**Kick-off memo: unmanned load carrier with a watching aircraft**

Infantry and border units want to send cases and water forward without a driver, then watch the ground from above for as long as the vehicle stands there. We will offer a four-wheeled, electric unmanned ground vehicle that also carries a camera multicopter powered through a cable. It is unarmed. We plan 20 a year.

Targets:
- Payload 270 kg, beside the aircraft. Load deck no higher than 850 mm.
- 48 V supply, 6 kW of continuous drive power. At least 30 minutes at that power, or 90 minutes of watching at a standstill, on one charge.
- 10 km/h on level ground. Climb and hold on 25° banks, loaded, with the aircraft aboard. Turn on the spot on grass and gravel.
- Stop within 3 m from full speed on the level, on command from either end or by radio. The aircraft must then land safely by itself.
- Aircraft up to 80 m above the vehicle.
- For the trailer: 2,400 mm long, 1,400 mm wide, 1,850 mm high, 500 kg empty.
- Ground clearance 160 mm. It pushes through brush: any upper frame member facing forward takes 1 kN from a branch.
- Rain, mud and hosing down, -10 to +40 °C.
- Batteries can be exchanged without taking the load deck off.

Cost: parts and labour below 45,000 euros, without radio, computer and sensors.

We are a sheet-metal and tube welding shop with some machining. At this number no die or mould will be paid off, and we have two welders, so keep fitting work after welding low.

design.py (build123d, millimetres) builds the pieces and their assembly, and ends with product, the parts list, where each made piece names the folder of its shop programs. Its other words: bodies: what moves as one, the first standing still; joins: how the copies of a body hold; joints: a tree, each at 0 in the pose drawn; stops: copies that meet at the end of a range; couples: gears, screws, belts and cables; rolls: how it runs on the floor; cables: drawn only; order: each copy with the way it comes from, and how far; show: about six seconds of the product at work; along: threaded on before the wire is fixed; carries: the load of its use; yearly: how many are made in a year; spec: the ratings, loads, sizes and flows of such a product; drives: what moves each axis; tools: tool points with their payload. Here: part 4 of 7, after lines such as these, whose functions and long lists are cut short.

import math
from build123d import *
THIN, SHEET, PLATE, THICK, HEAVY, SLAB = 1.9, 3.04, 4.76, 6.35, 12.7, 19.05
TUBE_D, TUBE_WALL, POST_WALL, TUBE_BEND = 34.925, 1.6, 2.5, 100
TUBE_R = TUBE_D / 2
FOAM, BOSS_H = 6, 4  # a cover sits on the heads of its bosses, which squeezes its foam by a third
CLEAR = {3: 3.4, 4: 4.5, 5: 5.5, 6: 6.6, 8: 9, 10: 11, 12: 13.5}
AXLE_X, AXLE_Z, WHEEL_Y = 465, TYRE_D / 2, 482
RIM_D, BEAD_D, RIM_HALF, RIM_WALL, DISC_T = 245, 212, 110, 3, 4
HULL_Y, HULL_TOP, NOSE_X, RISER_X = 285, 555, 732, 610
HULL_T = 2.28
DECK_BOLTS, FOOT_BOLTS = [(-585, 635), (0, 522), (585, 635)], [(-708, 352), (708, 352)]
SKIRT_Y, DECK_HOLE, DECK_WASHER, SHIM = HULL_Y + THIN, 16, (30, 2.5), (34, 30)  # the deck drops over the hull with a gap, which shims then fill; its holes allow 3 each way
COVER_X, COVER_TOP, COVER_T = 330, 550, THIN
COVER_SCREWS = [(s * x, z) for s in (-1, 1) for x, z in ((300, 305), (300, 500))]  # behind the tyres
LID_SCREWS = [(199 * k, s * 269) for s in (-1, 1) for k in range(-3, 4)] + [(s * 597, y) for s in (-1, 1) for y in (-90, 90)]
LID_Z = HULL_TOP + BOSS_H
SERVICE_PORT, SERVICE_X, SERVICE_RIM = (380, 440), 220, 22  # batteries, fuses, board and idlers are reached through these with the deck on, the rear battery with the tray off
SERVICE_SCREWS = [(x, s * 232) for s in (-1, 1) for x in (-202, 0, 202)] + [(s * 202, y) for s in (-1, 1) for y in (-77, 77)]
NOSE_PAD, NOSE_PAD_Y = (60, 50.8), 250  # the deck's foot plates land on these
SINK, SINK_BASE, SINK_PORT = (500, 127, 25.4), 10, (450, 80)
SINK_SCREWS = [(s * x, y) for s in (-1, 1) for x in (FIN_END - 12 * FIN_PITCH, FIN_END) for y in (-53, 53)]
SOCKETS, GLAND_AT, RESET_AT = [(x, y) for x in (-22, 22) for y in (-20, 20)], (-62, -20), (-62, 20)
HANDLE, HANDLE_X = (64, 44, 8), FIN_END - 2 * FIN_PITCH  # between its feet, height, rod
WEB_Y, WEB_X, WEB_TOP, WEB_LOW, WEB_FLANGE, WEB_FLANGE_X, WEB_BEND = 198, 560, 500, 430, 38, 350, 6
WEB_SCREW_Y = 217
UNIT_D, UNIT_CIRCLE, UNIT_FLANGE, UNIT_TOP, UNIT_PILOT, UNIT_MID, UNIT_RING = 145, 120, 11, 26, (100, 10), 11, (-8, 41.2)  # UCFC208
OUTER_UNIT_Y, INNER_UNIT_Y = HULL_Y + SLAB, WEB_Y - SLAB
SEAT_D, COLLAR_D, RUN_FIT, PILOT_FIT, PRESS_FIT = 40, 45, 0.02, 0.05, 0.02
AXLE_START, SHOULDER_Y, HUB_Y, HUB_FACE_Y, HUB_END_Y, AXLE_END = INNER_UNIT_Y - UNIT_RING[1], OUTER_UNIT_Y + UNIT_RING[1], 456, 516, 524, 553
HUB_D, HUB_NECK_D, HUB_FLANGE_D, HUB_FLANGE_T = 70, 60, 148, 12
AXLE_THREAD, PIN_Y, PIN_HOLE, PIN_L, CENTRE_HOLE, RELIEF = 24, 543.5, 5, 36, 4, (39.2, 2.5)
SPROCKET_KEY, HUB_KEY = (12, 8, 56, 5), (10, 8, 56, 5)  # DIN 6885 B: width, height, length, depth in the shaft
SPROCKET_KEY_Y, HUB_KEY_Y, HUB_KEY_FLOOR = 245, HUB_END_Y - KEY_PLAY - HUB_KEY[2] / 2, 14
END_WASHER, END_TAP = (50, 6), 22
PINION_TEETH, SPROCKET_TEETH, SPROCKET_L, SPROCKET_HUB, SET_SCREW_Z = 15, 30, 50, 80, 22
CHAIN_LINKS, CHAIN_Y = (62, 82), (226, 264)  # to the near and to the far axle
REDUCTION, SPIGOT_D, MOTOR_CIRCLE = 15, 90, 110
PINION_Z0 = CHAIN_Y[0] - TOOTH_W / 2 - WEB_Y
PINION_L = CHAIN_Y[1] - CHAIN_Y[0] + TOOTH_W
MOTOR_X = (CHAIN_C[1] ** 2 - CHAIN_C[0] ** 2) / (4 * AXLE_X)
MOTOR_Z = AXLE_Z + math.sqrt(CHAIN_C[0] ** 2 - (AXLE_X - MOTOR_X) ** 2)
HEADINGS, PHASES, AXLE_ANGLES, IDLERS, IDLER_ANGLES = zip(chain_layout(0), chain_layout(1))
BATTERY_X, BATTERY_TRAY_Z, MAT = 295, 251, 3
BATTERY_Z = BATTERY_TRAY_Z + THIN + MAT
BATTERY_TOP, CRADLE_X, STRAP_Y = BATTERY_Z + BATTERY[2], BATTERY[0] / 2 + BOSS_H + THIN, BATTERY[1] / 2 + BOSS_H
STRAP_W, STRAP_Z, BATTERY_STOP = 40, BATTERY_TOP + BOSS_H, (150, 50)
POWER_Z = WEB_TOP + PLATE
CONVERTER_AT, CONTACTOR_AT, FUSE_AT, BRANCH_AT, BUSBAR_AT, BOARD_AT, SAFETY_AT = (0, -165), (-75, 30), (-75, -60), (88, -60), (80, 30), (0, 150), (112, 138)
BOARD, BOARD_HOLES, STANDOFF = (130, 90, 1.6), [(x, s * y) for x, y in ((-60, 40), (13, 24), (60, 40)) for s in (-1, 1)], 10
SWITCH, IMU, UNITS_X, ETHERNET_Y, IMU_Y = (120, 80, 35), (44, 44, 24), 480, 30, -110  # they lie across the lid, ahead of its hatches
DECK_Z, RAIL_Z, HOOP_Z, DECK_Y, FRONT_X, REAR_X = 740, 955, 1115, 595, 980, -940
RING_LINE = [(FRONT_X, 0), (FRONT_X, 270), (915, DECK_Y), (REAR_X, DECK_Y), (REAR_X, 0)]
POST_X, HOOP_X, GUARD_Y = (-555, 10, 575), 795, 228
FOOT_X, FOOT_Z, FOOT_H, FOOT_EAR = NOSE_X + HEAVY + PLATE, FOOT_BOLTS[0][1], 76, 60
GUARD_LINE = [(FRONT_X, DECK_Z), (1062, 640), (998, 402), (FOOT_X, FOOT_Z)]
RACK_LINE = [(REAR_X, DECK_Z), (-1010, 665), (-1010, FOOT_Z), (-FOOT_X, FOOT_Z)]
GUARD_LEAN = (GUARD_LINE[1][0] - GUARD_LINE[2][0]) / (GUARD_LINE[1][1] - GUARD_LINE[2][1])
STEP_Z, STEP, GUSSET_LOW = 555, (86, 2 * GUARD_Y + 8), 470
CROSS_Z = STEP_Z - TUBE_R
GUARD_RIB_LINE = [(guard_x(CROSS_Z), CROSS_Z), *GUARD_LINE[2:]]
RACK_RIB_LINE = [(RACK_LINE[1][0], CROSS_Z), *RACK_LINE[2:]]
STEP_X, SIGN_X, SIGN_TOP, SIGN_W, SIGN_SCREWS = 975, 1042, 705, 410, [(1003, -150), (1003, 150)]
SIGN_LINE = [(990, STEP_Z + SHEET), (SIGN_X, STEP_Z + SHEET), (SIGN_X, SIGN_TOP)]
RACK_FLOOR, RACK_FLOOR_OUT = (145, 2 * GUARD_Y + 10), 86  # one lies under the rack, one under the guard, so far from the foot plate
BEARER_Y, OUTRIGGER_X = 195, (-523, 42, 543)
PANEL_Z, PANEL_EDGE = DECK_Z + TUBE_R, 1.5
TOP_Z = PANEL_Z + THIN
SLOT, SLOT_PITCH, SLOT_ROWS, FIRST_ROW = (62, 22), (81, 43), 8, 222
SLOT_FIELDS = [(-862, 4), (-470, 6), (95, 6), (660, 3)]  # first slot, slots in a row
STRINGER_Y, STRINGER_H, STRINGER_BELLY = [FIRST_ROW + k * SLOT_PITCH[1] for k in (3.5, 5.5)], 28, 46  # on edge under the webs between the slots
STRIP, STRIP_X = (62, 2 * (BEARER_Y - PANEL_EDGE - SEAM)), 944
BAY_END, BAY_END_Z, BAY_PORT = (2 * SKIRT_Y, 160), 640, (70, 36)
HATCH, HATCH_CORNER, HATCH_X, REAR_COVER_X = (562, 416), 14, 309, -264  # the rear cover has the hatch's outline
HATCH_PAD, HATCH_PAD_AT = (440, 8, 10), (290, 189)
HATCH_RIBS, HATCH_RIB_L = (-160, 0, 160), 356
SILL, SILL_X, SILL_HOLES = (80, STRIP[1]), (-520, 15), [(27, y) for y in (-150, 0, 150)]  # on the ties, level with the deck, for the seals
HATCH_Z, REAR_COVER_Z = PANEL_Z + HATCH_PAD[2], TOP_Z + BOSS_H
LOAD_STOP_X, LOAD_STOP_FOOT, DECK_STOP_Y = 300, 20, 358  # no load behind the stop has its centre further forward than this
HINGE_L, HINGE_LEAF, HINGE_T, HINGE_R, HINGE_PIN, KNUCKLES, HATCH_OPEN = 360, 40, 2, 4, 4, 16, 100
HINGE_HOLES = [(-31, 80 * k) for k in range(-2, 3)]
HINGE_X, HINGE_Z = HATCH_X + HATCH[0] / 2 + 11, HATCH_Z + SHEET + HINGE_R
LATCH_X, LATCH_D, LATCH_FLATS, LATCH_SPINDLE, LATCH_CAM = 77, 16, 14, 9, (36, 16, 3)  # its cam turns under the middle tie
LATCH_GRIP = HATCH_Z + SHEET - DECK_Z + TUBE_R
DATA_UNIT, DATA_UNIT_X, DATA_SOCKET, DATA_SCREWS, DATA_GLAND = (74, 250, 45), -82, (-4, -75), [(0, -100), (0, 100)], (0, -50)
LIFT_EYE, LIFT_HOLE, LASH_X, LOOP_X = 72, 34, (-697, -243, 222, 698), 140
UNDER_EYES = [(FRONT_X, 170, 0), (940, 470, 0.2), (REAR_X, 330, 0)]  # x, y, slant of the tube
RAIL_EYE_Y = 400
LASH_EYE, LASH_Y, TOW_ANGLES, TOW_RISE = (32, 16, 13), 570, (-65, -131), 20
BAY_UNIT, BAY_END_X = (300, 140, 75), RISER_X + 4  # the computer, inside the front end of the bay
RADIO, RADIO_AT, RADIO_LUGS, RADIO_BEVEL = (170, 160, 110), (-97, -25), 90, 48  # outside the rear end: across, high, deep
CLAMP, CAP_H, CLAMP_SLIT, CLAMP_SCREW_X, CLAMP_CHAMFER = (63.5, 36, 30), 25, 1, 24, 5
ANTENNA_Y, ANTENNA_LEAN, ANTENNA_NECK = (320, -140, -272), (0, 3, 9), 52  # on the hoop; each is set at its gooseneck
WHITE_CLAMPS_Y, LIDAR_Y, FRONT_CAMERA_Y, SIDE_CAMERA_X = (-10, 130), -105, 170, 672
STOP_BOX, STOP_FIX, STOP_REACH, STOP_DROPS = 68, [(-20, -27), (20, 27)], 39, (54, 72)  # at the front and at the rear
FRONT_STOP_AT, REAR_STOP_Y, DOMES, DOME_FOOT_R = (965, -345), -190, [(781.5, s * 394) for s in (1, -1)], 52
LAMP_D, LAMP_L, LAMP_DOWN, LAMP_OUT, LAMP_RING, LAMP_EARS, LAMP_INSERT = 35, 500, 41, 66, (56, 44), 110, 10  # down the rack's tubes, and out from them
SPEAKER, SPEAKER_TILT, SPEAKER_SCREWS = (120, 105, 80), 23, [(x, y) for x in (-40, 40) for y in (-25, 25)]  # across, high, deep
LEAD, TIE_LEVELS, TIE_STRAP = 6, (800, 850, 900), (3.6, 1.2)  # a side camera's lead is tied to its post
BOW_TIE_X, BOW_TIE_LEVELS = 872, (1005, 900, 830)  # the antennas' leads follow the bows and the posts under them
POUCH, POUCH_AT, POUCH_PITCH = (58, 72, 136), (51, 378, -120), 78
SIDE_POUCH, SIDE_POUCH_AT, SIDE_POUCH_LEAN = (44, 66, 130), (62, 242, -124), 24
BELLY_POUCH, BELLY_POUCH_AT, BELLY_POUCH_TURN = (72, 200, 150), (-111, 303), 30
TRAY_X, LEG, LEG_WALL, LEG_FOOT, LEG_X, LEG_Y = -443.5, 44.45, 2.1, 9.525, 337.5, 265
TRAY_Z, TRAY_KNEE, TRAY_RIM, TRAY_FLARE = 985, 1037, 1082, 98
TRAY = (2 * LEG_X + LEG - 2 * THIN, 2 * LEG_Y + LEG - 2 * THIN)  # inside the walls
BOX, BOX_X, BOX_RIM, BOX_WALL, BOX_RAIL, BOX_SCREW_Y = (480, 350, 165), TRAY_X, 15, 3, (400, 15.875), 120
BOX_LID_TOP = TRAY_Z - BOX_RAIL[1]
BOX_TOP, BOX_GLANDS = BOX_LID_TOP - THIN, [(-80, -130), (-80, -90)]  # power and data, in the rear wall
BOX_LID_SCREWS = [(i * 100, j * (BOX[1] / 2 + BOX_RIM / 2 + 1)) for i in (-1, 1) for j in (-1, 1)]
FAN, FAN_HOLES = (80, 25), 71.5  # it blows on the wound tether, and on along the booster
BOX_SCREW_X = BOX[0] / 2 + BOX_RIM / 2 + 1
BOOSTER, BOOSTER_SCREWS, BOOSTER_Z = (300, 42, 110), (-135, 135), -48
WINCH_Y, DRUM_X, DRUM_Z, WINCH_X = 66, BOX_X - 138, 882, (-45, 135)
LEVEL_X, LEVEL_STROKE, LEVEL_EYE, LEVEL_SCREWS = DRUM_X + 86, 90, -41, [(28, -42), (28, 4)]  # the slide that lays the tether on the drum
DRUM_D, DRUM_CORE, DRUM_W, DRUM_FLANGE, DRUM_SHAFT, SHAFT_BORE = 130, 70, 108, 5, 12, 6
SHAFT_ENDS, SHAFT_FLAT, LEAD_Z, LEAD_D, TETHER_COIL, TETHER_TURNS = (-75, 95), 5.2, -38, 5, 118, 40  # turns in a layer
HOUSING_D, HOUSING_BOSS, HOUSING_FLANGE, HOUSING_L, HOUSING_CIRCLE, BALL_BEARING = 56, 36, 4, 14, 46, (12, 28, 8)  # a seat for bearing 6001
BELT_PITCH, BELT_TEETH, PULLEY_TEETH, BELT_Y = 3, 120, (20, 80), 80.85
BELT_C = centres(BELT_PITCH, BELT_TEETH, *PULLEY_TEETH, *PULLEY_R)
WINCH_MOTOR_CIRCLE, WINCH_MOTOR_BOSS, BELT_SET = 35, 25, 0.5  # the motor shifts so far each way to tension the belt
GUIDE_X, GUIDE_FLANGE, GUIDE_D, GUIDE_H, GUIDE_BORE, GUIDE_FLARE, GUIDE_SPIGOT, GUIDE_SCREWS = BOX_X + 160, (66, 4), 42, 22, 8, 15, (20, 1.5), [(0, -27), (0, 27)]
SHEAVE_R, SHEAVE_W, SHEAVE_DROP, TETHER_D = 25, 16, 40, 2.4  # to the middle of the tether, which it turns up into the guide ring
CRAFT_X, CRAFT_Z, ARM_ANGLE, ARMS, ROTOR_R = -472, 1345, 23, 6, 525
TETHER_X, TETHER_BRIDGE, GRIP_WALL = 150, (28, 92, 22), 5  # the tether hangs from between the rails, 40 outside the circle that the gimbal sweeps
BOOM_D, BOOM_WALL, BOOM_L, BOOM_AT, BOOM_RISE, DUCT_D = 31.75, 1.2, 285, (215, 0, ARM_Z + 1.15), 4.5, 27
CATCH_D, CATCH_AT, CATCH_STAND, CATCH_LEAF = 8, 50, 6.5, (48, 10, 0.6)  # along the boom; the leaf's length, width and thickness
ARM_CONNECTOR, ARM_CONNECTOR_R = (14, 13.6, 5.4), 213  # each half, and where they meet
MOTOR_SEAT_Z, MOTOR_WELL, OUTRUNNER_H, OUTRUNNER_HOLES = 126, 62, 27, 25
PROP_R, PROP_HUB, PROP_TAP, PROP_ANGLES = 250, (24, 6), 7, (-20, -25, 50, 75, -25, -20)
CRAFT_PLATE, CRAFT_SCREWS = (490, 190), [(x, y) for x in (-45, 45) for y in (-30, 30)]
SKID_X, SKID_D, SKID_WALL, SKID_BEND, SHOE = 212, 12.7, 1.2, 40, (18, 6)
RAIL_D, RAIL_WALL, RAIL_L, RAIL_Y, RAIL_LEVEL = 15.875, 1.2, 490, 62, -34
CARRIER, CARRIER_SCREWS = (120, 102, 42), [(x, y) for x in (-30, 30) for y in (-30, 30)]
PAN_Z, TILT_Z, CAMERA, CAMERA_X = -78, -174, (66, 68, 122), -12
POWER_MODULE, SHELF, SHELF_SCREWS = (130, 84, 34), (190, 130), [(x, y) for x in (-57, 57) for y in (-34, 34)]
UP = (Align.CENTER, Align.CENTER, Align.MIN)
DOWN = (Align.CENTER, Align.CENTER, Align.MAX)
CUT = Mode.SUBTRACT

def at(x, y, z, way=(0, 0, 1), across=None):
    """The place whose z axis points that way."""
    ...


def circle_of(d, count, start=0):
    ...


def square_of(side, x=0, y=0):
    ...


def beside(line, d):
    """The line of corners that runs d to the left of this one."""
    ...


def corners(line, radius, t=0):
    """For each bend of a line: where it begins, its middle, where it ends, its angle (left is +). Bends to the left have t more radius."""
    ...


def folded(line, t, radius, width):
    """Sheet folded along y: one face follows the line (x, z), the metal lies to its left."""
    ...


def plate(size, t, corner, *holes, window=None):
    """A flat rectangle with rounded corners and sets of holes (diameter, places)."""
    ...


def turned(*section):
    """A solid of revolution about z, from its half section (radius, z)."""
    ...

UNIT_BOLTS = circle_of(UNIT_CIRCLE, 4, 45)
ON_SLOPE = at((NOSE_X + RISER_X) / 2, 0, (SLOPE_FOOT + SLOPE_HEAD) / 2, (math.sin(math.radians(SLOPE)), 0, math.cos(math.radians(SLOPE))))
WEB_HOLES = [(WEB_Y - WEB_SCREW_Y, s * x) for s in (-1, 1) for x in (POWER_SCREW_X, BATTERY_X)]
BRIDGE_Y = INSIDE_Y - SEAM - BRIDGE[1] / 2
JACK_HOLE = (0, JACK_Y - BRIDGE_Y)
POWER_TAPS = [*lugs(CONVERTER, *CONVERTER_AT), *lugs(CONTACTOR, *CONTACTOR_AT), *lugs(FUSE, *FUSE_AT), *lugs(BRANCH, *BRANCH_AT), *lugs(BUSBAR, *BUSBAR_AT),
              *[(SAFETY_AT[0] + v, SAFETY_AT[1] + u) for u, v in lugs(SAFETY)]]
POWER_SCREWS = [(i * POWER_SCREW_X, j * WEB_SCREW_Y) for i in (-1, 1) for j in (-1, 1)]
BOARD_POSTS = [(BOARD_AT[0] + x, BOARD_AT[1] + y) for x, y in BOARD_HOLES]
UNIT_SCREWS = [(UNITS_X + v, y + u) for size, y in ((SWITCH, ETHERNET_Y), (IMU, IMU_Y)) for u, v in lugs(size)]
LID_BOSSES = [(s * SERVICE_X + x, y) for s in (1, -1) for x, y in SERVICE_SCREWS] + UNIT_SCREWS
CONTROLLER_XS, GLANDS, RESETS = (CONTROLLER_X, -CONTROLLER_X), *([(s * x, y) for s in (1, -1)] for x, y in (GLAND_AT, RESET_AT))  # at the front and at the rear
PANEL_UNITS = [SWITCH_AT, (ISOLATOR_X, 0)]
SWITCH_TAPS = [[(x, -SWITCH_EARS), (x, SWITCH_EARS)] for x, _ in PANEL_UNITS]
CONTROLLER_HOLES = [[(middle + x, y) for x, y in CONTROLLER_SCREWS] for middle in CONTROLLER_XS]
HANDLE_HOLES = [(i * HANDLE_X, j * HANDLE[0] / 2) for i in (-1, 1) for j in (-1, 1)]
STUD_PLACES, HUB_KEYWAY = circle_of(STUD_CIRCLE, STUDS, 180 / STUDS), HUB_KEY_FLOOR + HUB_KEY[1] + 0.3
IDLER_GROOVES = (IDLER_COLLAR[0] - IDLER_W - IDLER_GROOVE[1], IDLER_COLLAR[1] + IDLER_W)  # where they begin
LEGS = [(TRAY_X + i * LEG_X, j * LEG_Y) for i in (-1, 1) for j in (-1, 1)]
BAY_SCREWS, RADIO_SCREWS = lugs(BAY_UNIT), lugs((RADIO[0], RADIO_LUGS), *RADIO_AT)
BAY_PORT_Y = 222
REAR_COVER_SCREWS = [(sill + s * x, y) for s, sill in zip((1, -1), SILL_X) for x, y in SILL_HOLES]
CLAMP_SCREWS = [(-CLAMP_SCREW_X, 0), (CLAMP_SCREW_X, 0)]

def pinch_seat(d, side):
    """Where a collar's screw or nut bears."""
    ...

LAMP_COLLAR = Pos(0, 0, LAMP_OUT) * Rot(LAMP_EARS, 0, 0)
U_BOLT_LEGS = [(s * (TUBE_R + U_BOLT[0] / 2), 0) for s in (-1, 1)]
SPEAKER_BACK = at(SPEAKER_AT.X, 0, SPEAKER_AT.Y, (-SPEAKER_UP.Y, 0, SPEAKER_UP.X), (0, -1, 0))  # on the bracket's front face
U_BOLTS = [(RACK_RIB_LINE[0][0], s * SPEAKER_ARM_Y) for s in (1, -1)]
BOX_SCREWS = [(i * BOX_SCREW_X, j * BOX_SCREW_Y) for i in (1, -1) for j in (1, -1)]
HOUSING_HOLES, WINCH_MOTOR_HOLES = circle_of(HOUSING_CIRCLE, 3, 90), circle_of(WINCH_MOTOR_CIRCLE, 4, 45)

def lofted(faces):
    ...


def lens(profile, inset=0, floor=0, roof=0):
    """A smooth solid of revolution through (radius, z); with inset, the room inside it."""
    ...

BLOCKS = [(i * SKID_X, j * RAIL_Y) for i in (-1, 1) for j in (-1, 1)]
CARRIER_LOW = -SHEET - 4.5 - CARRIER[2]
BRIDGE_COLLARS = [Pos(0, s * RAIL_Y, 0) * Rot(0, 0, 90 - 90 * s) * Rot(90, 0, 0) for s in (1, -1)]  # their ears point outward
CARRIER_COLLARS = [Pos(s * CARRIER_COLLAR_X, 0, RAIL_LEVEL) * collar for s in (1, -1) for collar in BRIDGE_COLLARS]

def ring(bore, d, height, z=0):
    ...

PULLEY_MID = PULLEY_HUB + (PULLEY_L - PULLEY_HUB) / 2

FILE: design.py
def make_winch_motor():
    with BuildPart() as motor:
        add(turned((4.1, 2.5), (WINCH_MOTOR_BOSS / 2, 2.5), (WINCH_MOTOR_BOSS / 2, 0), (21, 0), (21, -30), (20.5, -30), (20.5, -97), (19, -97), (19, -111), (0, -111), (0, -8), (4.1, -8)))
        with Locations(*WINCH_MOTOR_HOLES):
            Cylinder(4 / 2, 8, align=DOWN, mode=CUT)
    return motor.part


def make_winch_motor_shaft():
    with BuildPart() as shaft:
        add(turned((0, -8), (4, -8), (4, 21.6), (3.6, 22), (0, 22)))
        with Locations((7, 0, 14)):
            Box(8, 8, 16, mode=CUT)
    return shaft.part


def make_level_wind_rail():  # it hangs from z = 0
    reach = LEVEL_STROKE / 2 + 6
    with BuildPart() as rail:
        with Locations((15, 0, -4)):
            add(plate((54, 2 * reach + 8), 4, 2, (CLEAR[4], [(x - 15, y) for x, y in LEVEL_SCREWS])))
        for x, y, width in ((0, -reach - 2, 24), (15, reach + 2, 54)):  # end blocks
            with Locations((x, y, -4)):
                Box(width, 4, 28, align=DOWN)
        with Locations((28, reach - 16, -4)):  # motor
            Box(28, 32, 28, align=DOWN)
        with Locations((0, 0, -14)):
            Cylinder(3, 2 * reach, rotation=(90, 0, 0))
    return rail.part


def make_level_wind_carriage():
    mouth = lens([(5.1, -10), (3.5, -5), (3, 0), (3.5, 5), (5.1, 10)])
    with BuildPart() as carriage:
        with Locations((0, 0, -4.05)):
            Box(24, 12, 23, align=DOWN)
        with Locations((0, 0, -27)):
            Box(16, 6, 8, align=DOWN)
        with Locations(at(0, 0, LEVEL_EYE, (1, 0, 0))):  # the eye is flared to a radius of 25
            Cylinder(8, 20)
            add(mouth, mode=CUT)
        with Locations((0, 0, -14)):
            Cylinder(3.05, 12, rotation=(90, 0, 0), mode=CUT)
    return carriage.part


def make_tether():  # what lies wound on the drum
    return ring(DRUM_CORE, TETHER_COIL, TETHER_TURNS * TETHER_D, -TETHER_TURNS * TETHER_D / 2)


def make_slip_ring():
    with BuildPart() as body:
        add(turned((12, 0), (HOUSING_D / 2, 0), (HOUSING_D / 2, 3), (17, 3), (17, 44), (0, 44), (0, 40), (10.1, 40), (10.1, 7), (12, 7)))
        with Locations(*HOUSING_HOLES):
            Cylinder(CLEAR[4] / 2, 3, align=UP, mode=CUT)
    return body.part


def make_slip_ring_rotor():
    end = -SHAFT_ENDS[0] - WINCH_Y - HOUSING_FLANGE
    return turned((2, end - 8), (SHAFT_BORE / 2, end - 8), (SHAFT_BORE / 2, end), (10, end), (10, 39.9), (2, 39.9))


# ======== bought: aircraft
def make_outrunner_base():
    with BuildPart() as base:
        with BuildSketch():
            Circle(24.5)
            with PolarLocations(24.5, 4, 45):
                Circle(8.3, mode=CUT)
            with Locations(*circle_of(OUTRUNNER_HOLES, 4)):
                Circle(3 / 2, mode=CUT)
        extrude(amount=4)
        Cylinder(10, OUTRUNNER_H - PROP_TAP - 2, align=UP)
        Cylinder(5.1, OUTRUNNER_H, align=UP, mode=CUT)
    return base.part


def make_outrunner_windings():
    with BuildPart() as stator:
        add(turned((10, 4.4), (24, 4.4), (24, 9), (25, 9), (25, 19), (24, 19), (24, OUTRUNNER_H - 3), (10, OUTRUNNER_H - 3)))
        with PolarLocations(21, 12):
            Box(15, 2, 2 * OUTRUNNER_H, mode=CUT)
    return stator.part


PROP_SCREWS = circle_of(12, 4)


def make_outrunner_bell():
    top, hub = OUTRUNNER_H, OUTRUNNER_H - PROP_TAP - 1.5
    with BuildPart() as bell:
        add(turned((0, 0.5), (5, 0.5), (5, hub), (9.5, hub), (9.5, top - 2.5), (25.25, top - 2.5), (25.25, 4.5), (28.5, 4.5), (28.5, top - 1.6), (27.9, top - 1), (9, top - 1), (9, top), (2, top), (2, top + 5), (0, top + 5)))
        with BuildSketch(Plane.XY.offset(top - 2.5)):
            with PolarLocations(17.3, 6, 30):
                RectangleRounded(13, 10, 2)
        extrude(amount=2, mode=CUT)
        with Locations(*[(x, y, top) for x, y in PROP_SCREWS]):
            Cylinder(3 / 2, PROP_TAP, align=DOWN, mode=CUT)
    return bell.part


def make_propeller(hand):
    stations = [(8, 15, 4.4, 0), (35, 24, 3.6, 14), (80, 42, 3, 17), (140, 38, 2.4, 11), (205, 26, 1.8, 8), (PROP_R, 8, 1.2, 7)]  # radius, chord, thickness, pitch angle
    blade = lofted([(Plane((r, 0, PROP_HUB[1] / 2 + r / 80), x_dir=(0, 1, 0), z_dir=(1, 0, 0)) * Rot(0, 0, hand * a)) * Ellipse(c / 2, t / 2, mode=Mode.PRIVATE).face() for r, c, t, a in stations])
    with BuildPart() as propeller:
        Cylinder(PROP_HUB[0] / 2, PROP_HUB[1], align=UP)
        with PolarLocations(0, 2):
            add(blade)
        for d, places in ((4, [(0, 0)]), (3.2, PROP_SCREWS)):
            with Locations(*places):
                Cylinder(d / 2, PROP_HUB[1], align=UP, mode=CUT)
    return propeller.part


def make_arm_catch():  # a bent leaf in a tube along x, with its button up
    length, width, t = CATCH_LEAF
    seat, flat = math.sqrt((BOOM_D - 2 * BOOM_WALL) ** 2 - width ** 2) / 2 + 0.2, CATCH_D / 2 + 2  # its edges press on the bore
    z, back = seat - t / 2, flat + t / 2 - length
    with BuildPart() as catch:
        with Locations((0, 0, z)):
            Cylinder(CATCH_D / 2, BOOM_D / 2 + CATCH_STAND - z, align=UP)
        fillet(catch.edges().group_by(Axis.Z)[-1], 0.4 * CATCH_D)
        add(folded(beside([(flat, z), (-flat, z), (back, 2.4), (back, -2.4), (-flat, -z), (flat, -z)], -t / 2), t, 1.5, width))
    return catch.part


def make_arm_socket():  # the halves meet on x = 0, and lie on z = 0
    length, width, height = ARM_CONNECTOR
    with BuildPart() as socket:
        Box(*ARM_CONNECTOR, align=(Align.MAX, Align.CENTER, Align.MIN))
        chamfer(socket.edges().filter_by(Axis.X).group_by(Axis.Z)[-1], 1)
        with Locations((0, 0, height / 2)):
            Box(length, width - 2, height - 2, mode=CUT)
    return socket.part


def make_arm_plug():
    length, width, height = ARM_CONNECTOR
    with BuildPart() as plug:
        Box(*ARM_CONNECTOR, align=(Align.MIN, Align.CENTER, Align.MIN))
        chamfer(plug.edges().filter_by(Axis.X).group_by(Axis.Z)[-1], 1)
        with Locations((0, 0, height / 2)):
            Box(length - 1, width - 2, height - 2)
    return plug.part


def make_shoe():
    with BuildPart() as shoe:
        Sphere(SHOE[0] / 2)
        Cylinder(SHOE[0] / 2 - 0.5, 3 * SHOE[1], align=UP)
        Cylinder(SKID_D / 2 - 0.2, 3 * SHOE[1], align=UP, mode=CUT)
    return shoe.part


def make_gimbal_base():
    with BuildPart() as base:
        with Locations((0, 0, CARRIER_LOW - 6)):
            add(plate((130, 90), 6, 14, (3, CARRIER_SCREWS)))
        with Locations(*[(i * 54, j * 32, CARRIER_LOW - 13) for i in (-1, 1) for j in (-1, 1)]):  # dampers
            Sphere(9)
        with Locations((0, 0, CARRIER_LOW - 22)):
            add(plate((136, 90), 3, 14))
        with Locations((0, 0, PAN_Z)):
            Cylinder(19, CARRIER_LOW - 22 - PAN_Z, align=UP)
            Cylinder(5, 20, align=DOWN)
    return base.part


def make_gimbal_yoke():
    side, back = CAMERA_X - CAMERA[0] / 2 - 0.1, 80
    with BuildPart() as yoke:
        add(turned((5.05, PAN_Z - 0.1), (16, PAN_Z - 0.1), (16, PAN_Z - 21), (0, PAN_Z - 21), (0, PAN_Z - 20.1), (5.05, PAN_Z - 20.1)))
        with BuildSketch(Plane.YZ):
            Polygon((10, PAN_Z - 8), (50, PAN_Z - 8), (back + 6, PAN_Z - 50), (back + 6, TILT_Z - 9), (back - 6, TILT_Z - 9), (back - 6, PAN_Z - 54), (45, PAN_Z - 20), (10, PAN_Z - 20), align=None)
        extrude(amount=9, both=True)
        with BuildSketch(Plane.XY.offset(TILT_Z)):
            Polygon((0, back - 6), (0, back + 6), (side - 20, back + 6), (side - 20, 0), (side - 8, 0), (side - 8, back - 6), align=None)
        extrude(amount=9, both=True)
        with Locations(at(side, 0, TILT_Z, (-1, 0, 0))):
            Cylinder(18, 32, align=UP)
            Cylinder(5.05, 12.1, align=UP, mode=CUT)
    return yoke.part

def make_gimbal_camera():
    with BuildPart() as camera:
        with Locations((CAMERA_X, 0, TILT_Z + 6)):
            Box(*CAMERA[:2], CAMERA[2] - 12)
        fillet(camera.edges(), 8)
        with Locations((CAMERA_X, 0, TILT_Z - CAMERA[2] / 2)):
            add(turned((0, 2), (20, 3), (22, 0), (28, 0), (28, 14), (0, 14)))
        with Locations(at(CAMERA_X - CAMERA[0] / 2, 0, TILT_Z, (-1, 0, 0))):
            Cylinder(5, 12, align=UP)
    return camera.part


def make_power_module():
    with BuildPart() as module:
        add(plate(POWER_MODULE, POWER_MODULE[2], 4))
        with Locations(*CRAFT_SCREWS):
            Cylinder(4 / 2, 12, align=UP, mode=CUT)
        with Locations(*[(x, y, POWER_MODULE[2]) for x, y in SHELF_SCREWS]):
            Cylinder(3 / 2, 9, align=DOWN, mode=CUT)
    return module.part


def make_craft_puck():
    return turned((3, 0), (16, 0), (16, 6), (35, 9), (35, 16), (30, 19), (0, 20), (0, 6), (3, 6))


# ======== where the copies stand
HOME, TURN, OVER = Location(), Rot(0, 0, 180), Rot(180, 0, 0)
SIDES = (1, -1)  # left, right


def both(*places):
    """The right side of the vehicle is the left one turned round, and so is its rear the front."""
    return [turn * place for turn in (HOME, TURN) for place in places]


def each(places, *moves):
    return [place * move for place in places for move in moves]


def spots(points, z=0, turn=HOME):
    return [Pos(x, y, z) * turn for x, y in points]


def wall(y, z=0):
    """A plate that stands along the vehicle, from y toward the right."""
    return at(0, y, z, (0, -1, 0))


def radial(r, z):
    return at(r, 0, z, (1, 0, 0), (0, 0, 1))


def hanging(x, y, z, along, t):
    """A plate of thickness t that hangs from this point, its x along that way."""
    return at(x, y, z, Vector(along).cross(Vector(0, 0, -1)), along) * Pos(0, 0, -t / 2)


def in_bend(line, angle, y):
    """A tow eye's place inside the last bend of a guard or rack tube."""
    start, middle, end, _ = corners(line, TUBE_BEND)[-1]
    centre, out = middle + ((start + end) / 2 - middle).normalized() * TUBE_BEND, Vector(1, 0).rotate(Axis.Z, angle)
    foot = centre + out * math.sqrt((TUBE_BEND - TUBE_R) ** 2 - 24 ** 2 + TOW_RISE ** 2)
    return wall(y + THICK / 2) * Pos(foot) * Rot(0, 0, angle + 90)


ENDS = both(ON_SLOPE)
SINKS = each(ENDS, Pos(0, 0, BOSS_H))
SINK_FACES = each(SINKS, Pos(0, 0, SINK_BASE))
STOP_PORTS, SUPPLY_PORTS, BUS_PORTS = ([SINK_FACES[end] * Pos(SOCKETS[k]) for end, k in ports] for ports in (((0, 0), (1, 0), (1, 3)), ((0, 1), (0, 3), (1, 1), (1, 2)), ((0, 2),)))
COVERS = both(wall(HULL_Y + BOSS_H + COVER_T))
BATTERIES = both(Pos(BATTERY_X, 0, 0))
LID_TOP = LID_Z + SHEET
SERVICE_PORTS = spots([(s * SERVICE_X, 0) for s in SIDES], LID_TOP)
MOTORS = both(at(MOTOR_X, WEB_Y, MOTOR_Z, (0, 1, 0), (0, 0, 1)))
SHAFTS = both(*[at(x, 0, AXLE_Z, (0, 1, 0), (math.cos(math.radians(a)), 0, math.sin(math.radians(a)))) for x, a in zip((AXLE_X, -AXLE_X), AXLE_ANGLES)])
WHEELS = ("front left", "rear left", "rear right", "front right")
SPROCKETS = [shaft * Pos(0, 0, CHAIN_Y[k % 2]) * (HOME, OVER)[k % 2] for k, shaft in enumerate(SHAFTS)]
UNITS = both(*[at(x, y, AXLE_Z, (0, s, 0), (0, 0, 1)) for x in (AXLE_X, -AXLE_X) for y, s in ((OUTER_UNIT_Y, 1), (INNER_UNIT_Y, -1))])
CHAINS = [both(at(MOTOR_X, y, MOTOR_Z, (0, -1, 0)) * Rot(0, 0, heading)) for y, heading in zip(CHAIN_Y, HEADINGS)]
IDLER_PINS = both(*[at(x, WEB_Y + PLATE, z, (0, 1, 0), (0, 0, 1)) for x, z in IDLERS])
IDLER_WHEELS = both(*[at(x, y, z, (0, 1, 0), Vector(1, 0).rotate(Axis.Y, -a)) for (x, z), y, a in zip(IDLERS, CHAIN_Y, IDLER_ANGLES)])
BRIDGES = both(*[Pos(x, BRIDGE_Y, WEB_TOP) for x, _ in IDLERS])
END_WASHERS = each(SHAFTS, Pos(0, 0, AXLE_START) * OVER) + each(MOTORS, Pos(0, 0, PINION_Z0 + PINION_L))
DECK_SEATS, FOOT_SEATS = ([at(x, s * HULL_Y, z, (0, s, 0), (0, 0, 1)) for s in SIDES for x, z in bolts] for bolts in (DECK_BOLTS, FOOT_BOLTS))
FOOT_PLATES = both(at(NOSE_X + HEAVY, 0, FOOT_Z, (1, 0, 0)))
BAY_ENDS = both(at(BAY_END_X, 0, BAY_END_Z, (1, 0, 0)))
COMPUTER, RADIO_PLACE = BAY_ENDS[0] * OVER, BAY_ENDS[1] * Pos(*RADIO_AT, THIN)
LEAD_SLOTS = [(SLOT_FIELDS[2][0] + 5 * SLOT_PITCH[0], s * (FIRST_ROW + 7 * SLOT_PITCH[1])) for s in SIDES]  # the side cameras' leads go through these
FRONT_CROSS_X, REAR_CROSS_X = GUARD_RIB_LINE[0][0], RACK_RIB_LINE[0][0]
CORNER = math.degrees(math.atan2(RING_LINE[1][0] - RING_LINE[2][0], RING_LINE[2][1] - RING_LINE[1][1]))  # the deck's front corners are swept back so far
UNDER_DECK, UNDER_RAIL = DECK_Z - TUBE_R, RAIL_Z - TUBE_R
GUARD_RISE = math.degrees(math.atan2(GUARD_LINE[2][1] - FOOT_Z, GUARD_LINE[2][0] - FOOT_X))
HINGE, LATCH, DATA_PLACE = Pos(HINGE_X, 0, HINGE_Z), Pos(LATCH_X, 0, HATCH_Z + SHEET), Pos(DATA_UNIT_X, 0, REAR_COVER_Z + SHEET)
LEAVES = [HINGE, HINGE * at(0, 0, 0, (1, 0, 0), (0, 0, 1))]
DATA_PLUG = DATA_PLACE * Pos(*DATA_SOCKET, DATA_UNIT[2]) * Rot(0, 0, -35)

RACK_LEG = (Vector(RACK_LINE[1]) - Vector(RACK_LINE[0])).normalized()
LAMP_AT = Vector(RACK_LINE[0]) + RACK_LEG * LAMP_DOWN
ANTENNA_CLAMPS = [Pos(HOOP_X, y, HOOP_Z) for y in ANTENNA_Y]
CAMERA_CLAMPS = [at(FRONT_X, FRONT_CAMERA_Y, RAIL_Z, (0, 0, -1)), *[at(SIDE_CAMERA_X, s * DECK_Y, RAIL_Z, (0, 0, -1), (0, s, 0)) for s in SIDES]]
*LAMP_CLAMPS, LAMP = (at(LAMP_AT.X, y, LAMP_AT.Y, (RACK_LEG.Y, 0, -RACK_LEG.X), (0, 1, 0)) for y in (GUARD_Y, -GUARD_Y, 0))
LAMP_TUBE, SPEAKER_PLACE = LAMP * at(0, 0, LAMP_OUT, (1, 0, 0)), SPEAKER_BACK * Pos(0, 0, SHEET)
STOPS = [Pos(*FRONT_STOP_AT, RAIL_Z) * Rot(0, 0, -CORNER), Pos(REAR_X, REAR_STOP_Y, RAIL_Z)]
STOP_BRACKETS = [STOPS[0] * Pos(0, 0, -CLAMP[2]), STOPS[1] * Pos(0, 0, CLAMP[2] + PLATE)]
STOP_BOXES = [STOP_BRACKETS[0] * at(PLATE - STOP_REACH, 0, -STOP_DROPS[0], (1, 0, 0)), STOP_BRACKETS[1] * at(-STOP_REACH, 0, -STOP_DROPS[1], (-1, 0, 0), (0, -1, 0))]
BLACK_CLAMPS = [*ANTENNA_CLAMPS, *CAMERA_CLAMPS, STOPS[0] * OVER, STOPS[1]]
PLATFORMS = [Pos(HOOP_X, WHITE_CLAMPS_Y[0], HOOP_Z), Pos(FRONT_X, LIDAR_Y, RAIL_Z)]
SPARE_CLAMP = Pos(HOOP_X, WHITE_CLAMPS_Y[1], HOOP_Z)
VEST = Pos(HOOP_X, 0, HOOP_Z)
ON_SADDLE, ON_PLATFORM, UNDER_CAP = Pos(0, 0, CLAMP[2]), Pos(0, 0, CLAMP[2] + 10), spots(CLAMP_SCREWS, -CAP_H, OVER)

BOX_PLACE = Pos(BOX_X, 0, BOX_TOP)
BOOSTER_PLACE = BOX_PLACE * at(0, BOX_WALL - BOX[1] / 2, BOOSTER_Z, (0, 1, 0))
DRUM = at(DRUM_X, 0, DRUM_Z, (0, 1, 0), (0, 0, 1))
HOUSINGS = [at(DRUM_X, s * WINCH_Y, DRUM_Z, (0, s, 0), (-s, 0, 0)) for s in SIDES]
SLIP_RING = HOUSINGS[1] * Pos(0, 0, HOUSING_FLANGE)
WINCH_MOTOR = at(DRUM_X + BELT_C, WINCH_Y - PLATE, DRUM_Z, (0, 1, 0), (0, 0, -1))
PULLEYS = [WINCH_MOTOR * Pos(0, 0, BELT_Y - PULLEY_MID - WINCH_Y + PLATE), DRUM * Pos(0, 0, BELT_Y + PULLEY_MID) * OVER]
LEVEL_WIND = Pos(LEVEL_X, 0, BOX_TOP - PLATE)
SHEAVE = at(GUIDE_X - SHEAVE_R, 0, BOX_TOP - SHEAVE_DROP, (0, 1, 0))
FAN_PLACE = at(BOX_X - BOX[0] / 2 + BOX_WALL, 0, DRUM_Z, (1, 0, 0))
WASHER_T = 1.6
BOX_WASHERS = each([BOX_PLACE], *spots(BOX_SCREWS, -4, OVER))
BOOSTER_WASHERS = each([BOOSTER_PLACE], *spots([(x, 0) for x in BOOSTER_SCREWS], -BOX_WALL, OVER))

CRAFT = Pos(CRAFT_X, 0, CRAFT_Z)
BOOMS = [CRAFT * Rot(0, 0, ARM_ANGLE + 360 * k / ARMS) for k in range(ARMS)]
ROTORS = each(BOOMS, Pos(ROTOR_R, 0, MOTOR_SEAT_Z))
BELLS = [Pos(rotor.position) * Rot(0, 0, a) for rotor, a in zip(ROTORS, PROP_ANGLES)]
PROPELLERS = each(BELLS, Pos(0, 0, OUTRUNNER_H))
TETHER_GRIP = CRAFT * Pos(TETHER_X, 0, RAIL_LEVEL - TETHER_BRIDGE[2] / 2) * OVER
CRAFT_SWITCH = CRAFT * at(-CARRIER[0] / 2, 0, RAIL_LEVEL, (-1, 0, 0))
SKIDS = [CRAFT * at(s * SKID_X, 0, 0, (1, 0, 0)) for s in SIDES]
RAIL_COLLARS = each([CRAFT], *[Pos(x, y, RAIL_LEVEL) * (TURN if y > 0 else HOME) for x, y in BLOCKS], *CARRIER_COLLARS, *each([Pos(TETHER_X, 0, RAIL_LEVEL)], *BRIDGE_COLLARS))

PLACES = {
    "Hull floor": [HOME],
    "Hull end": both(HOME),
    "Hull side": both(wall(HULL_Y)),
    "Web": both(Pos(0, WEB_Y, 0) * Rot(0, 0, -90)),
    "Top frame": [Pos(0, 0, HULL_TOP - PLATE)],
    "Bearing pad": each(UNITS[1::2], Pos(0, 0, -SLAB)),
    "Outer bearing pad": each(UNITS[::2], Pos(0, 0, -SLAB) * Rot(0, 0, -90)),
    "Nose pad": both(*[at(NOSE_X, s * NOSE_PAD_Y, FOOT_Z - (FOOT_H + NOSE_PAD[1]) / 2, (1, 0, 0)) for s in SIDES]),
    "Idler bridge": BRIDGES,
    "Battery cradle": BATTERIES,
    "Battery stop": each(BATTERIES, *both(wall(STRAP_Y + SHEET, BATTERY_TRAY_Z + THIN + BATTERY_STOP[1] / 2))),
    "Blind boss": [*spots(LID_SCREWS, HULL_TOP), *each(ENDS, *spots(SINK_SCREWS)), *both(*[at(x, HULL_Y, z, (0, 1, 0)) for x, z in COVER_SCREWS]), *spots(REAR_COVER_SCREWS, TOP_Z)],
    "Web nut": both(*[Pos(x, WEB_Y - y, WEB_TOP - PLATE) * OVER for y, x in WEB_HOLES]),
    "Weld nut": each(DECK_SEATS + FOOT_SEATS, Pos(0, 0, -HULL_T) * OVER),
    "Shaft seal": each(UNITS[::2], Pos(0, 0, -SLAB)),
    "Bearing unit housing": UNITS,
    "Bearing unit outer ring": each(UNITS, Pos(0, 0, UNIT_MID)),
    "Bearing unit inner ring": each(UNITS, Pos(0, 0, UNIT_RING[0])),
    "Bearing bolt": each(UNITS, *spots(UNIT_BOLTS, UNIT_FLANGE)),
    "Axle": SHAFTS,
    "Sprocket": SPROCKETS,
    "Sprocket key": each(SHAFTS, radial(SEAT_D / 2 - SPROCKET_KEY[3], SPROCKET_KEY_Y)),
    "Sprocket set screw": each(SPROCKETS, radial(SEAT_D / 2 - SPROCKET_KEY[3] + SPROCKET_KEY[1] + 16, SET_SCREW_Z)),
    "End washer": END_WASHERS,
    "End screw": each(END_WASHERS, Pos(0, 0, END_WASHER[1])),
    "Hub key": each(SHAFTS, radial(HUB_KEY_FLOOR, HUB_KEY_Y)),
    "Hub": SHAFTS,
    "Wheel stud": each(SHAFTS, *spots(STUD_PLACES, HUB_FACE_Y - HUB_FLANGE_T, OVER)),
    "Axle washer": each(SHAFTS, Pos(0, 0, HUB_END_Y)),
    "Axle nut": each(SHAFTS, Pos(0, 0, HUB_END_Y + 4)),
    "Cross pin": each(SHAFTS, at(PIN_L / 2, 0, PIN_Y, (1, 0, 0))),
    "Rim": each(SHAFTS, Pos(0, 0, WHEEL_Y)),
    "Tyre": [at(*(shaft * Pos(0, 0, WHEEL_Y)).position, (0, -1, 0), (0, 0, -1)) for shaft in SHAFTS],
    "Wheel nut": each(SHAFTS, *spots(STUD_PLACES, HUB_FACE_Y + DISC_T)),
    **{name: MOTORS for name in ("Reducer case", "Reducer output", "Motor housing", "Motor stator", "Motor rotor", "Brake body", "Brake disc", "Motor encoder")},
    "Motor screw": each(MOTORS, *spots(circle_of(MOTOR_CIRCLE, 4, 45), PLATE)),
    "Double pinion": each(MOTORS, Pos(0, 0, PINION_Z0)),
    "Short chain": CHAINS[0],
    "Long chain": CHAINS[1],
    "Idler pin": IDLER_PINS,
    "Idler sprocket": IDLER_WHEELS,
    "Idler bearing": IDLER_WHEELS,
    "Idler circlip": [pin * Pos(0, 0, IDLER_GROOVES[k % 2] + 0.05) for k, pin in enumerate(IDLER_PINS)],
    "Jack screw": each(BRIDGES, Pos(*JACK_HOLE, HEAVY)),
    "Idler bolt": each(IDLER_PINS, Pos(0, 0, -PLATE) * OVER),
    "Battery mat": each(BATTERIES, Pos(0, 0, BATTERY_TRAY_Z + THIN)),
    "Battery": each(BATTERIES, Pos(0, 0, BATTERY_Z)),
    "Battery pad": each(BATTERIES, at(0, 0, STRAP_Z, (0, 0, -1), (0, 1, 0)), *both(at(CRADLE_X - THIN, 0, BATTERY_Z + 26, (-1, 0, 0)), wall(STRAP_Y, BATTERY_Z + 26))),
    "Battery strap": each(BATTERIES, Rot(0, 0, 90)),
    "Strap screw": each(BATTERIES, *spots([(0, s * WEB_SCREW_Y) for s in SIDES], WEB_TOP + SHEET)),
    "Power plate": [Pos(0, 0, WEB_TOP)],
    "Power plate screw": spots(POWER_SCREWS, POWER_Z),
    "Converter": [Pos(*CONVERTER_AT, POWER_Z)],
    "Contactor": [Pos(*CONTACTOR_AT, POWER_Z)],
    "Main fuse": [Pos(*FUSE_AT, POWER_Z)],
    "Branch fuses": [Pos(*BRANCH_AT, POWER_Z)],
    "Busbar": [Pos(*BUSBAR_AT, POWER_Z)],
    "Safety relay": [Pos(*SAFETY_AT, POWER_Z) * Rot(0, 0, 90)],
    "Power unit screw": spots(POWER_TAPS, POWER_Z + 3),
    "Standoff": spots(BOARD_POSTS, POWER_Z),
    "Standoff screw": spots(BOARD_POSTS, WEB_TOP, OVER),
    "Stop board": [Pos(*BOARD_AT, POWER_Z + STANDOFF)],
    "Board screw": spots(BOARD_POSTS, POWER_Z + STANDOFF + BOARD[2]),
    "Sink gasket": ENDS,
    "Heat sink": SINKS[:1],
    "Rear heat sink": SINKS[1:],
    "Sink screw": each(SINK_FACES, *spots(SINK_SCREWS)),
    "Motor controller": [sink * Pos(x, 0, 0) * OVER for sink, x in zip(SINKS, CONTROLLER_XS)],
    "Controller screw": [face * Pos(hole) for face, holes in zip(SINK_FACES, CONTROLLER_HOLES) for hole in holes],
    "Sink handle": each(SINK_FACES, *[at(s * HANDLE_X, 0, 0, (1, 0, 0)) for s in (-1, 1)]),
    "Handle screw": each(SINKS, *spots(HANDLE_HOLES, 0, OVER)),
    "Reset button": [face * Pos(spot) for face, spot in zip(SINK_FACES, RESETS)],
    "Socket": STOP_PORTS,
    "Supply socket": SUPPLY_PORTS,
    "Bus socket": BUS_PORTS,
    "Plug": STOP_PORTS,
    "Supply plug": SUPPLY_PORTS,
    "Bus plug": BUS_PORTS,
    "Breather": [SINK_FACES[0] * Pos(GLANDS[0])],
    "Gland": [SINK_FACES[1] * Pos(GLANDS[1])],
    "Charging socket": [SINK_FACES[0] * Pos(PANEL_UNITS[0])],
    "Isolator": [SINK_FACES[1] * Pos(PANEL_UNITS[1])],
    "Panel screw": [face * Pos(*hole, 4) for face, holes in zip(SINK_FACES, SWITCH_TAPS) for hole in holes],
    "Lid gasket": [Pos(0, 0, HULL_TOP)],
    "Hull lid": [Pos(0, 0, LID_Z)],
    "Lid screw": spots(LID_SCREWS, LID_TOP),
    "Lid boss": spots(LID_BOSSES, LID_TOP),
    "Service gasket": SERVICE_PORTS,
    "Service hatch": each(SERVICE_PORTS, Pos(0, 0, BOSS_H)),
    "Service screw": each(SERVICE_PORTS, *spots(SERVICE_SCREWS, BOSS_H + SHEET)),
    "Ethernet switch": [Pos(UNITS_X, ETHERNET_Y, LID_TOP + BOSS_H) * Rot(0, 0, 90)],
    "Inertial unit": [Pos(UNITS_X, IMU_Y, LID_TOP + BOSS_H) * Rot(0, 0, 90)],
    "Unit screw": spots(UNIT_SCREWS, LID_TOP + BOSS_H + 3),
    "Side plug": both(at(MOTOR_X, HULL_Y, MOTOR_Z, (0, 1, 0))),
    "Side cover": COVERS,
    "Cover screw": each(COVERS, *spots(COVER_SCREWS, 0, OVER)),

    "Ring half": [Pos(0, 0, z) * turn for z in (DECK_Z, RAIL_Z) for turn in (HOME, OVER)],
    "Post": [at(x, s * y, DECK_Z, way, (0, 0, 1)) for s in SIDES for x, y, way in (*[(x, DECK_Y, (1, 0, 0)) for x in (*POST_X, HOOP_X)], (FRONT_X, GUARD_Y, (0, 1, 0)), (REAR_X, GUARD_Y, (0, 1, 0)))],
    "Hoop": [at(HOOP_X, 0, 0, (1, 0, 0))],
    "Bow": [wall(s * GUARD_Y) for s in SIDES],
    "Guard tube": [wall(s * GUARD_Y) for s in SIDES],
    "Guard rib": [wall(0)],
    "Rack tube": [wall(s * GUARD_Y) for s in SIDES],
    "Rack rib": [wall(0)],
    "Cross tube": [at(FRONT_CROSS_X, 0, CROSS_Z, (GUARD_LEAN, 0, 1)), at(REAR_CROSS_X, 0, CROSS_Z, (0, 0, 1), (0, 1, 0))],
    "Bearer": [wall(s * BEARER_Y, DECK_Z) for s in SIDES],
    "Outrigger": [at(x, 0, DECK_Z, (s, 0, 0), (0, s, 0)) for s in SIDES for x in OUTRIGGER_X],
    "Tie": [at(x, 0, DECK_Z, (1, 0, 0)) for x in OUTRIGGER_X],
    "Inner stringer": [wall(s * STRINGER_Y[0] + THIN / 2) for s in SIDES],
    "Outer stringer": [wall(s * STRINGER_Y[1] + THIN / 2) for s in SIDES],
    "Foot plate": FOOT_PLATES,
    "Deck panel": [Pos(0, 0, PANEL_Z), Pos(0, 0, TOP_Z) * OVER],
    "Front strip": [Pos(STRIP_X, 0, PANEL_Z)],
    "Deck stop": [Pos(0, s * DECK_STOP_Y, 0) for s in SIDES],
    "Sill": [Pos(x, 0, PANEL_Z) * turn for x, turn in zip(SILL_X, (HOME, TURN))],
    "Hinge sill": [HOME],
    "Skirt": [wall(SKIRT_Y + THIN), wall(-SKIRT_Y)],
    "Bay end": BAY_ENDS,
    "Gusset": [wall(s * GUARD_Y + SHEET / 2) for s in SIDES],
    "Step": [Pos(STEP_X, 0, STEP_Z)],
    "Rack floor": each([Pos(FOOT_X, 0, FOOT_Z) * Rot(0, -GUARD_RISE, 0), Pos(-FOOT_X, 0, FOOT_Z) * TURN], Pos(RACK_FLOOR_OUT, 0, -TUBE_R - THIN)),
    "Lifting eye": [place for s in SIDES for place in (hanging(HOOP_X - TUBE_R, s * DECK_Y, UNDER_RAIL, (-1, 0, 0), HEAVY), hanging(REAR_X, s * (GUARD_Y + TUBE_R), UNDER_RAIL, (0, s, 0), HEAVY))],
    "Lashing eye": [at(x - THICK / 2, s * LASH_Y, TOP_Z, (1, 0, 0)) for s in SIDES for x in LASH_X],
    "Tube eye": [*[hanging(x, s * y, UNDER_DECK, (1, s * slant, 0), THICK) for s in SIDES for x, y, slant in UNDER_EYES], *[hanging(REAR_X, s * RAIL_EYE_Y, UNDER_RAIL, (1, 0, 0), THICK) for s in SIDES]],
    "Rail loop": [*[hanging(LOOP_X, s * DECK_Y, UNDER_RAIL, (1, 0, 0), THICK) for s in SIDES], hanging(FRONT_X, 0, UNDER_RAIL, (0, 1, 0), THICK)],
    "Tow eye": [in_bend(line, angle, s * GUARD_Y) for line, angle in zip((GUARD_LINE, RACK_LINE), TOW_ANGLES) for s in SIDES],
    "Deck shim": DECK_SEATS + FOOT_SEATS,
    "Deck washer": each(DECK_SEATS, Pos(0, 0, 2 * THIN)) + each(FOOT_SEATS, Pos(0, 0, THIN + PLATE)),
    "Deck screw": each(DECK_SEATS, Pos(0, 0, 2 * THIN + DECK_WASHER[1])),
    "Foot bolt": each(FOOT_SEATS, Pos(0, 0, THIN + PLATE + DECK_WASHER[1])),
    "Name plate": [HOME],
    "Name plate screw": spots(SIGN_SCREWS, SIGN_LINE[0][1] + THIN),
    "Name plate nut": spots(SIGN_SCREWS, STEP_Z, OVER),
    "Computer": [COMPUTER],
    "Radio": [RADIO_PLACE],
    "Bay screw": each(BAY_ENDS[:1], *spots(BAY_SCREWS, THIN)) + each(BAY_ENDS[1:], *spots(RADIO_SCREWS, THIN + 3)),
    "Bay nut": each([COMPUTER], *spots(BAY_SCREWS, 3)) + each(BAY_ENDS[1:], *spots(RADIO_SCREWS, 0, OVER)),
    "Bay grommet": each(BAY_ENDS, *spots([(s * BAY_PORT_Y, 0) for s in SIDES], 0, Rot(0, 0, 90))),
    "Deck grommet": spots(LEAD_SLOTS, PANEL_Z),
    "Cable tie": [at(POST_X[2], s * DECK_Y, z, (1, 0, 0)) for s in SIDES for z in TIE_LEVELS],
    "Twin cable tie": [place for s in SIDES for place in (Pos(BOW_TIE_X, s * GUARD_Y, HOOP_Z) * Rot(0, 0, 90), *[at(FRONT_X, s * GUARD_Y, z, (1, 0, 0)) for z in BOW_TIE_LEVELS])],
    "Rear cover": [Pos(REAR_COVER_X, 0, REAR_COVER_Z)],
    "Rear cover seal": [Pos(REAR_COVER_X, 0, REAR_COVER_Z)],
    "Rear cover screw": spots(REAR_COVER_SCREWS, REAR_COVER_Z + SHEET),
    "Data unit": [DATA_PLACE],
    "Data unit screw": each([DATA_PLACE], *spots(DATA_SCREWS, -SHEET, OVER)),
    "Data plug": [DATA_PLUG],
    "Hatch pad": [Pos(HATCH_PAD_AT[0], s * HATCH_PAD_AT[1], PANEL_Z) for s in SIDES],
    "Hatch": [Pos(HATCH_X, 0, HATCH_Z)],
    "Hatch rib": [at(HATCH_X + x, 0, HATCH_Z - TUBE_R, (1, 0, 0)) for x in HATCH_RIBS],
    "Hatch stop": [HOME],
    "Hatch seal": [Pos(HATCH_X, 0, HATCH_Z)],
    "Hinge fixed leaf": [HINGE],
    "Hinge moving leaf": [HINGE],
    "Hinge screw": each(LEAVES, *spots(HINGE_HOLES, HINGE_T - HINGE_R)),
    "Hinge nut": [leaf * spot for leaf, t in zip(LEAVES, (SHEET, THIN)) for spot in spots(HINGE_HOLES, -HINGE_R - t, OVER)],
    **{name: [LATCH] for name in ("Latch body", "Latch spindle", "Latch cam")},
    "Latch nut": [LATCH * Pos(0, 0, -SHEET) * OVER],
    "Cam screw": [LATCH * Pos(0, 0, -LATCH_GRIP - LATCH_CAM[2]) * OVER],

    "Clamp saddle": BLACK_CLAMPS,
    "Clamp cap": each(BLACK_CLAMPS + LAMP_CLAMPS, OVER),
    "White saddle": [SPARE_CLAMP],
    "Sensor platform": PLATFORMS,
    "White cap": each([SPARE_CLAMP, *PLATFORMS], OVER),
    "Clamp screw": each(BLACK_CLAMPS + LAMP_CLAMPS, *UNDER_CAP),
    "Spare clamp screw": each([SPARE_CLAMP], *UNDER_CAP),
    "Spare clamp nut": each([SPARE_CLAMP], *spots(CLAMP_SCREWS, CLAMP[2])),
    "Platform screw": each(PLATFORMS, *UNDER_CAP),
    **{name: [clamp * ON_SADDLE] for name, clamp in zip(("Left antenna", "Middle antenna", "Right antenna"), ANTENNA_CLAMPS)},
    "Driving camera": each(CAMERA_CLAMPS, ON_SADDLE),
    "Lamp bracket": LAMP_CLAMPS,
    "Lamp insert": each(LAMP_CLAMPS, *spots(CLAMP_SCREWS, CLAMP_SLIT, OVER)),
    "Rear lamp": [LAMP_TUBE],
    "Lamp cap": [LAMP_TUBE * OVER * Pos(0, 0, LAMP_L / 2 - 8)],
    "Lamp screw": each(LAMP_CLAMPS, LAMP_COLLAR * pinch_seat(LAMP_RING[0], 1)),
    "Lamp nut": each(LAMP_CLAMPS, LAMP_COLLAR * pinch_seat(LAMP_RING[0], -1)),
    "Loudspeaker bracket": [HOME],
    "U-bolt": spots(U_BOLTS, CROSS_Z),
    "U-bolt nut": each(spots(U_BOLTS, STEP_Z + SHEET), *spots(U_BOLT_LEGS)),
    "Loudspeaker": [SPEAKER_PLACE],
    "Loudspeaker screw": each([SPEAKER_BACK], *spots(SPEAKER_SCREWS, 0, OVER)),
    "Satellite antenna": [PLATFORMS[0] * ON_PLATFORM],
    "Lidar": [PLATFORMS[1] * ON_PLATFORM],
    "Front stop bracket": STOP_BRACKETS[:1],
    "Rear stop bracket": STOP_BRACKETS[1:],
    "Bracket screw": each(BLACK_CLAMPS[-2:], Pos(0, 0, CLAMP[2] + PLATE)),
    **{name: STOP_BOXES for name in ("Stop base", "Stop lid", "Stop collar", "Stop head")},
    "Stop screw": each(STOP_BOXES, *spots(STOP_FIX, 2.5)),
    "Dome foot": spots(DOMES, TOP_Z),
    "Dome": spots(DOMES, TOP_Z),
    "Depth camera": [Pos(STRIP_X, 0, TOP_Z)],
    "Depth camera glass": [Pos(STRIP_X, 0, TOP_Z)],
    "Stand screw": spots([*DOMES, (STRIP_X, 0)], PANEL_Z, OVER),
    "Vest": [VEST],

    "Front pouch": [VEST * Pos(POUCH_AT)],
    "Side pouch": [VEST * Pos(SIDE_POUCH_AT) * Rot(0, SIDE_POUCH_LEAN, 0) * Rot(0, 0, -90) * Pos(-SIDE_POUCH[0] / 2, 0, 0)],
    "Belly pouch": [VEST * Pos(*BELLY_POUCH_AT, TOP_Z - HOOP_Z) * Rot(0, 0, BELLY_POUCH_TURN)],

    "Tray floor": [Pos(TRAY_X, 0, TRAY_Z)],
    "Tray side": [Pos(TRAY_X, s * TRAY[1] / 2, 0) * Rot(0, 0, s * 90) for s in SIDES],
    "Tray end": [Pos(TRAY_X + s * TRAY[0] / 2, 0, 0) * turn for s, turn in zip(SIDES, (HOME, TURN))],
    "Tray leg": spots(LEGS, TOP_Z + LEG_FOOT),
    "Leg foot": spots(LEGS, TOP_Z),
    "Leg screw": spots(LEGS, PANEL_Z, OVER),
    "Box rail": each([BOX_PLACE], *spots([(s * BOX_SCREW_X, 0) for s in SIDES], THIN, Rot(0, 0, 90))),
    "Guide ring": [Pos(GUIDE_X, 0, BOX_LID_TOP)],
    "Guide screw": spots([(GUIDE_X + x, y) for x, y in GUIDE_SCREWS], BOX_LID_TOP + GUIDE_FLANGE[1]),
    "Sheave bracket": [Pos(GUIDE_X, 0, BOX_TOP)],
    "Sheave": [SHEAVE],
    "Box": [BOX_PLACE],
    "Box lid": [BOX_PLACE],
    "Box lid screw": each([BOX_PLACE], *spots(BOX_LID_SCREWS, THIN)),
    "Box lid nut": each([BOX_PLACE], *spots(BOX_LID_SCREWS, -4, OVER)),
    "Fan": [FAN_PLACE],
    "Fan screw": each([FAN_PLACE], *spots(square_of(FAN_HOLES), -BOX_WALL, OVER)),
    "Box washer": BOX_WASHERS + BOOSTER_WASHERS,
    "Box screw": each(BOX_WASHERS, Pos(0, 0, WASHER_T)),
    "Box gland": [BOX_PLACE * at(-BOX[0] / 2 - 6, *place, (-1, 0, 0)) for place in BOX_GLANDS],
    "Booster": [BOOSTER_PLACE],
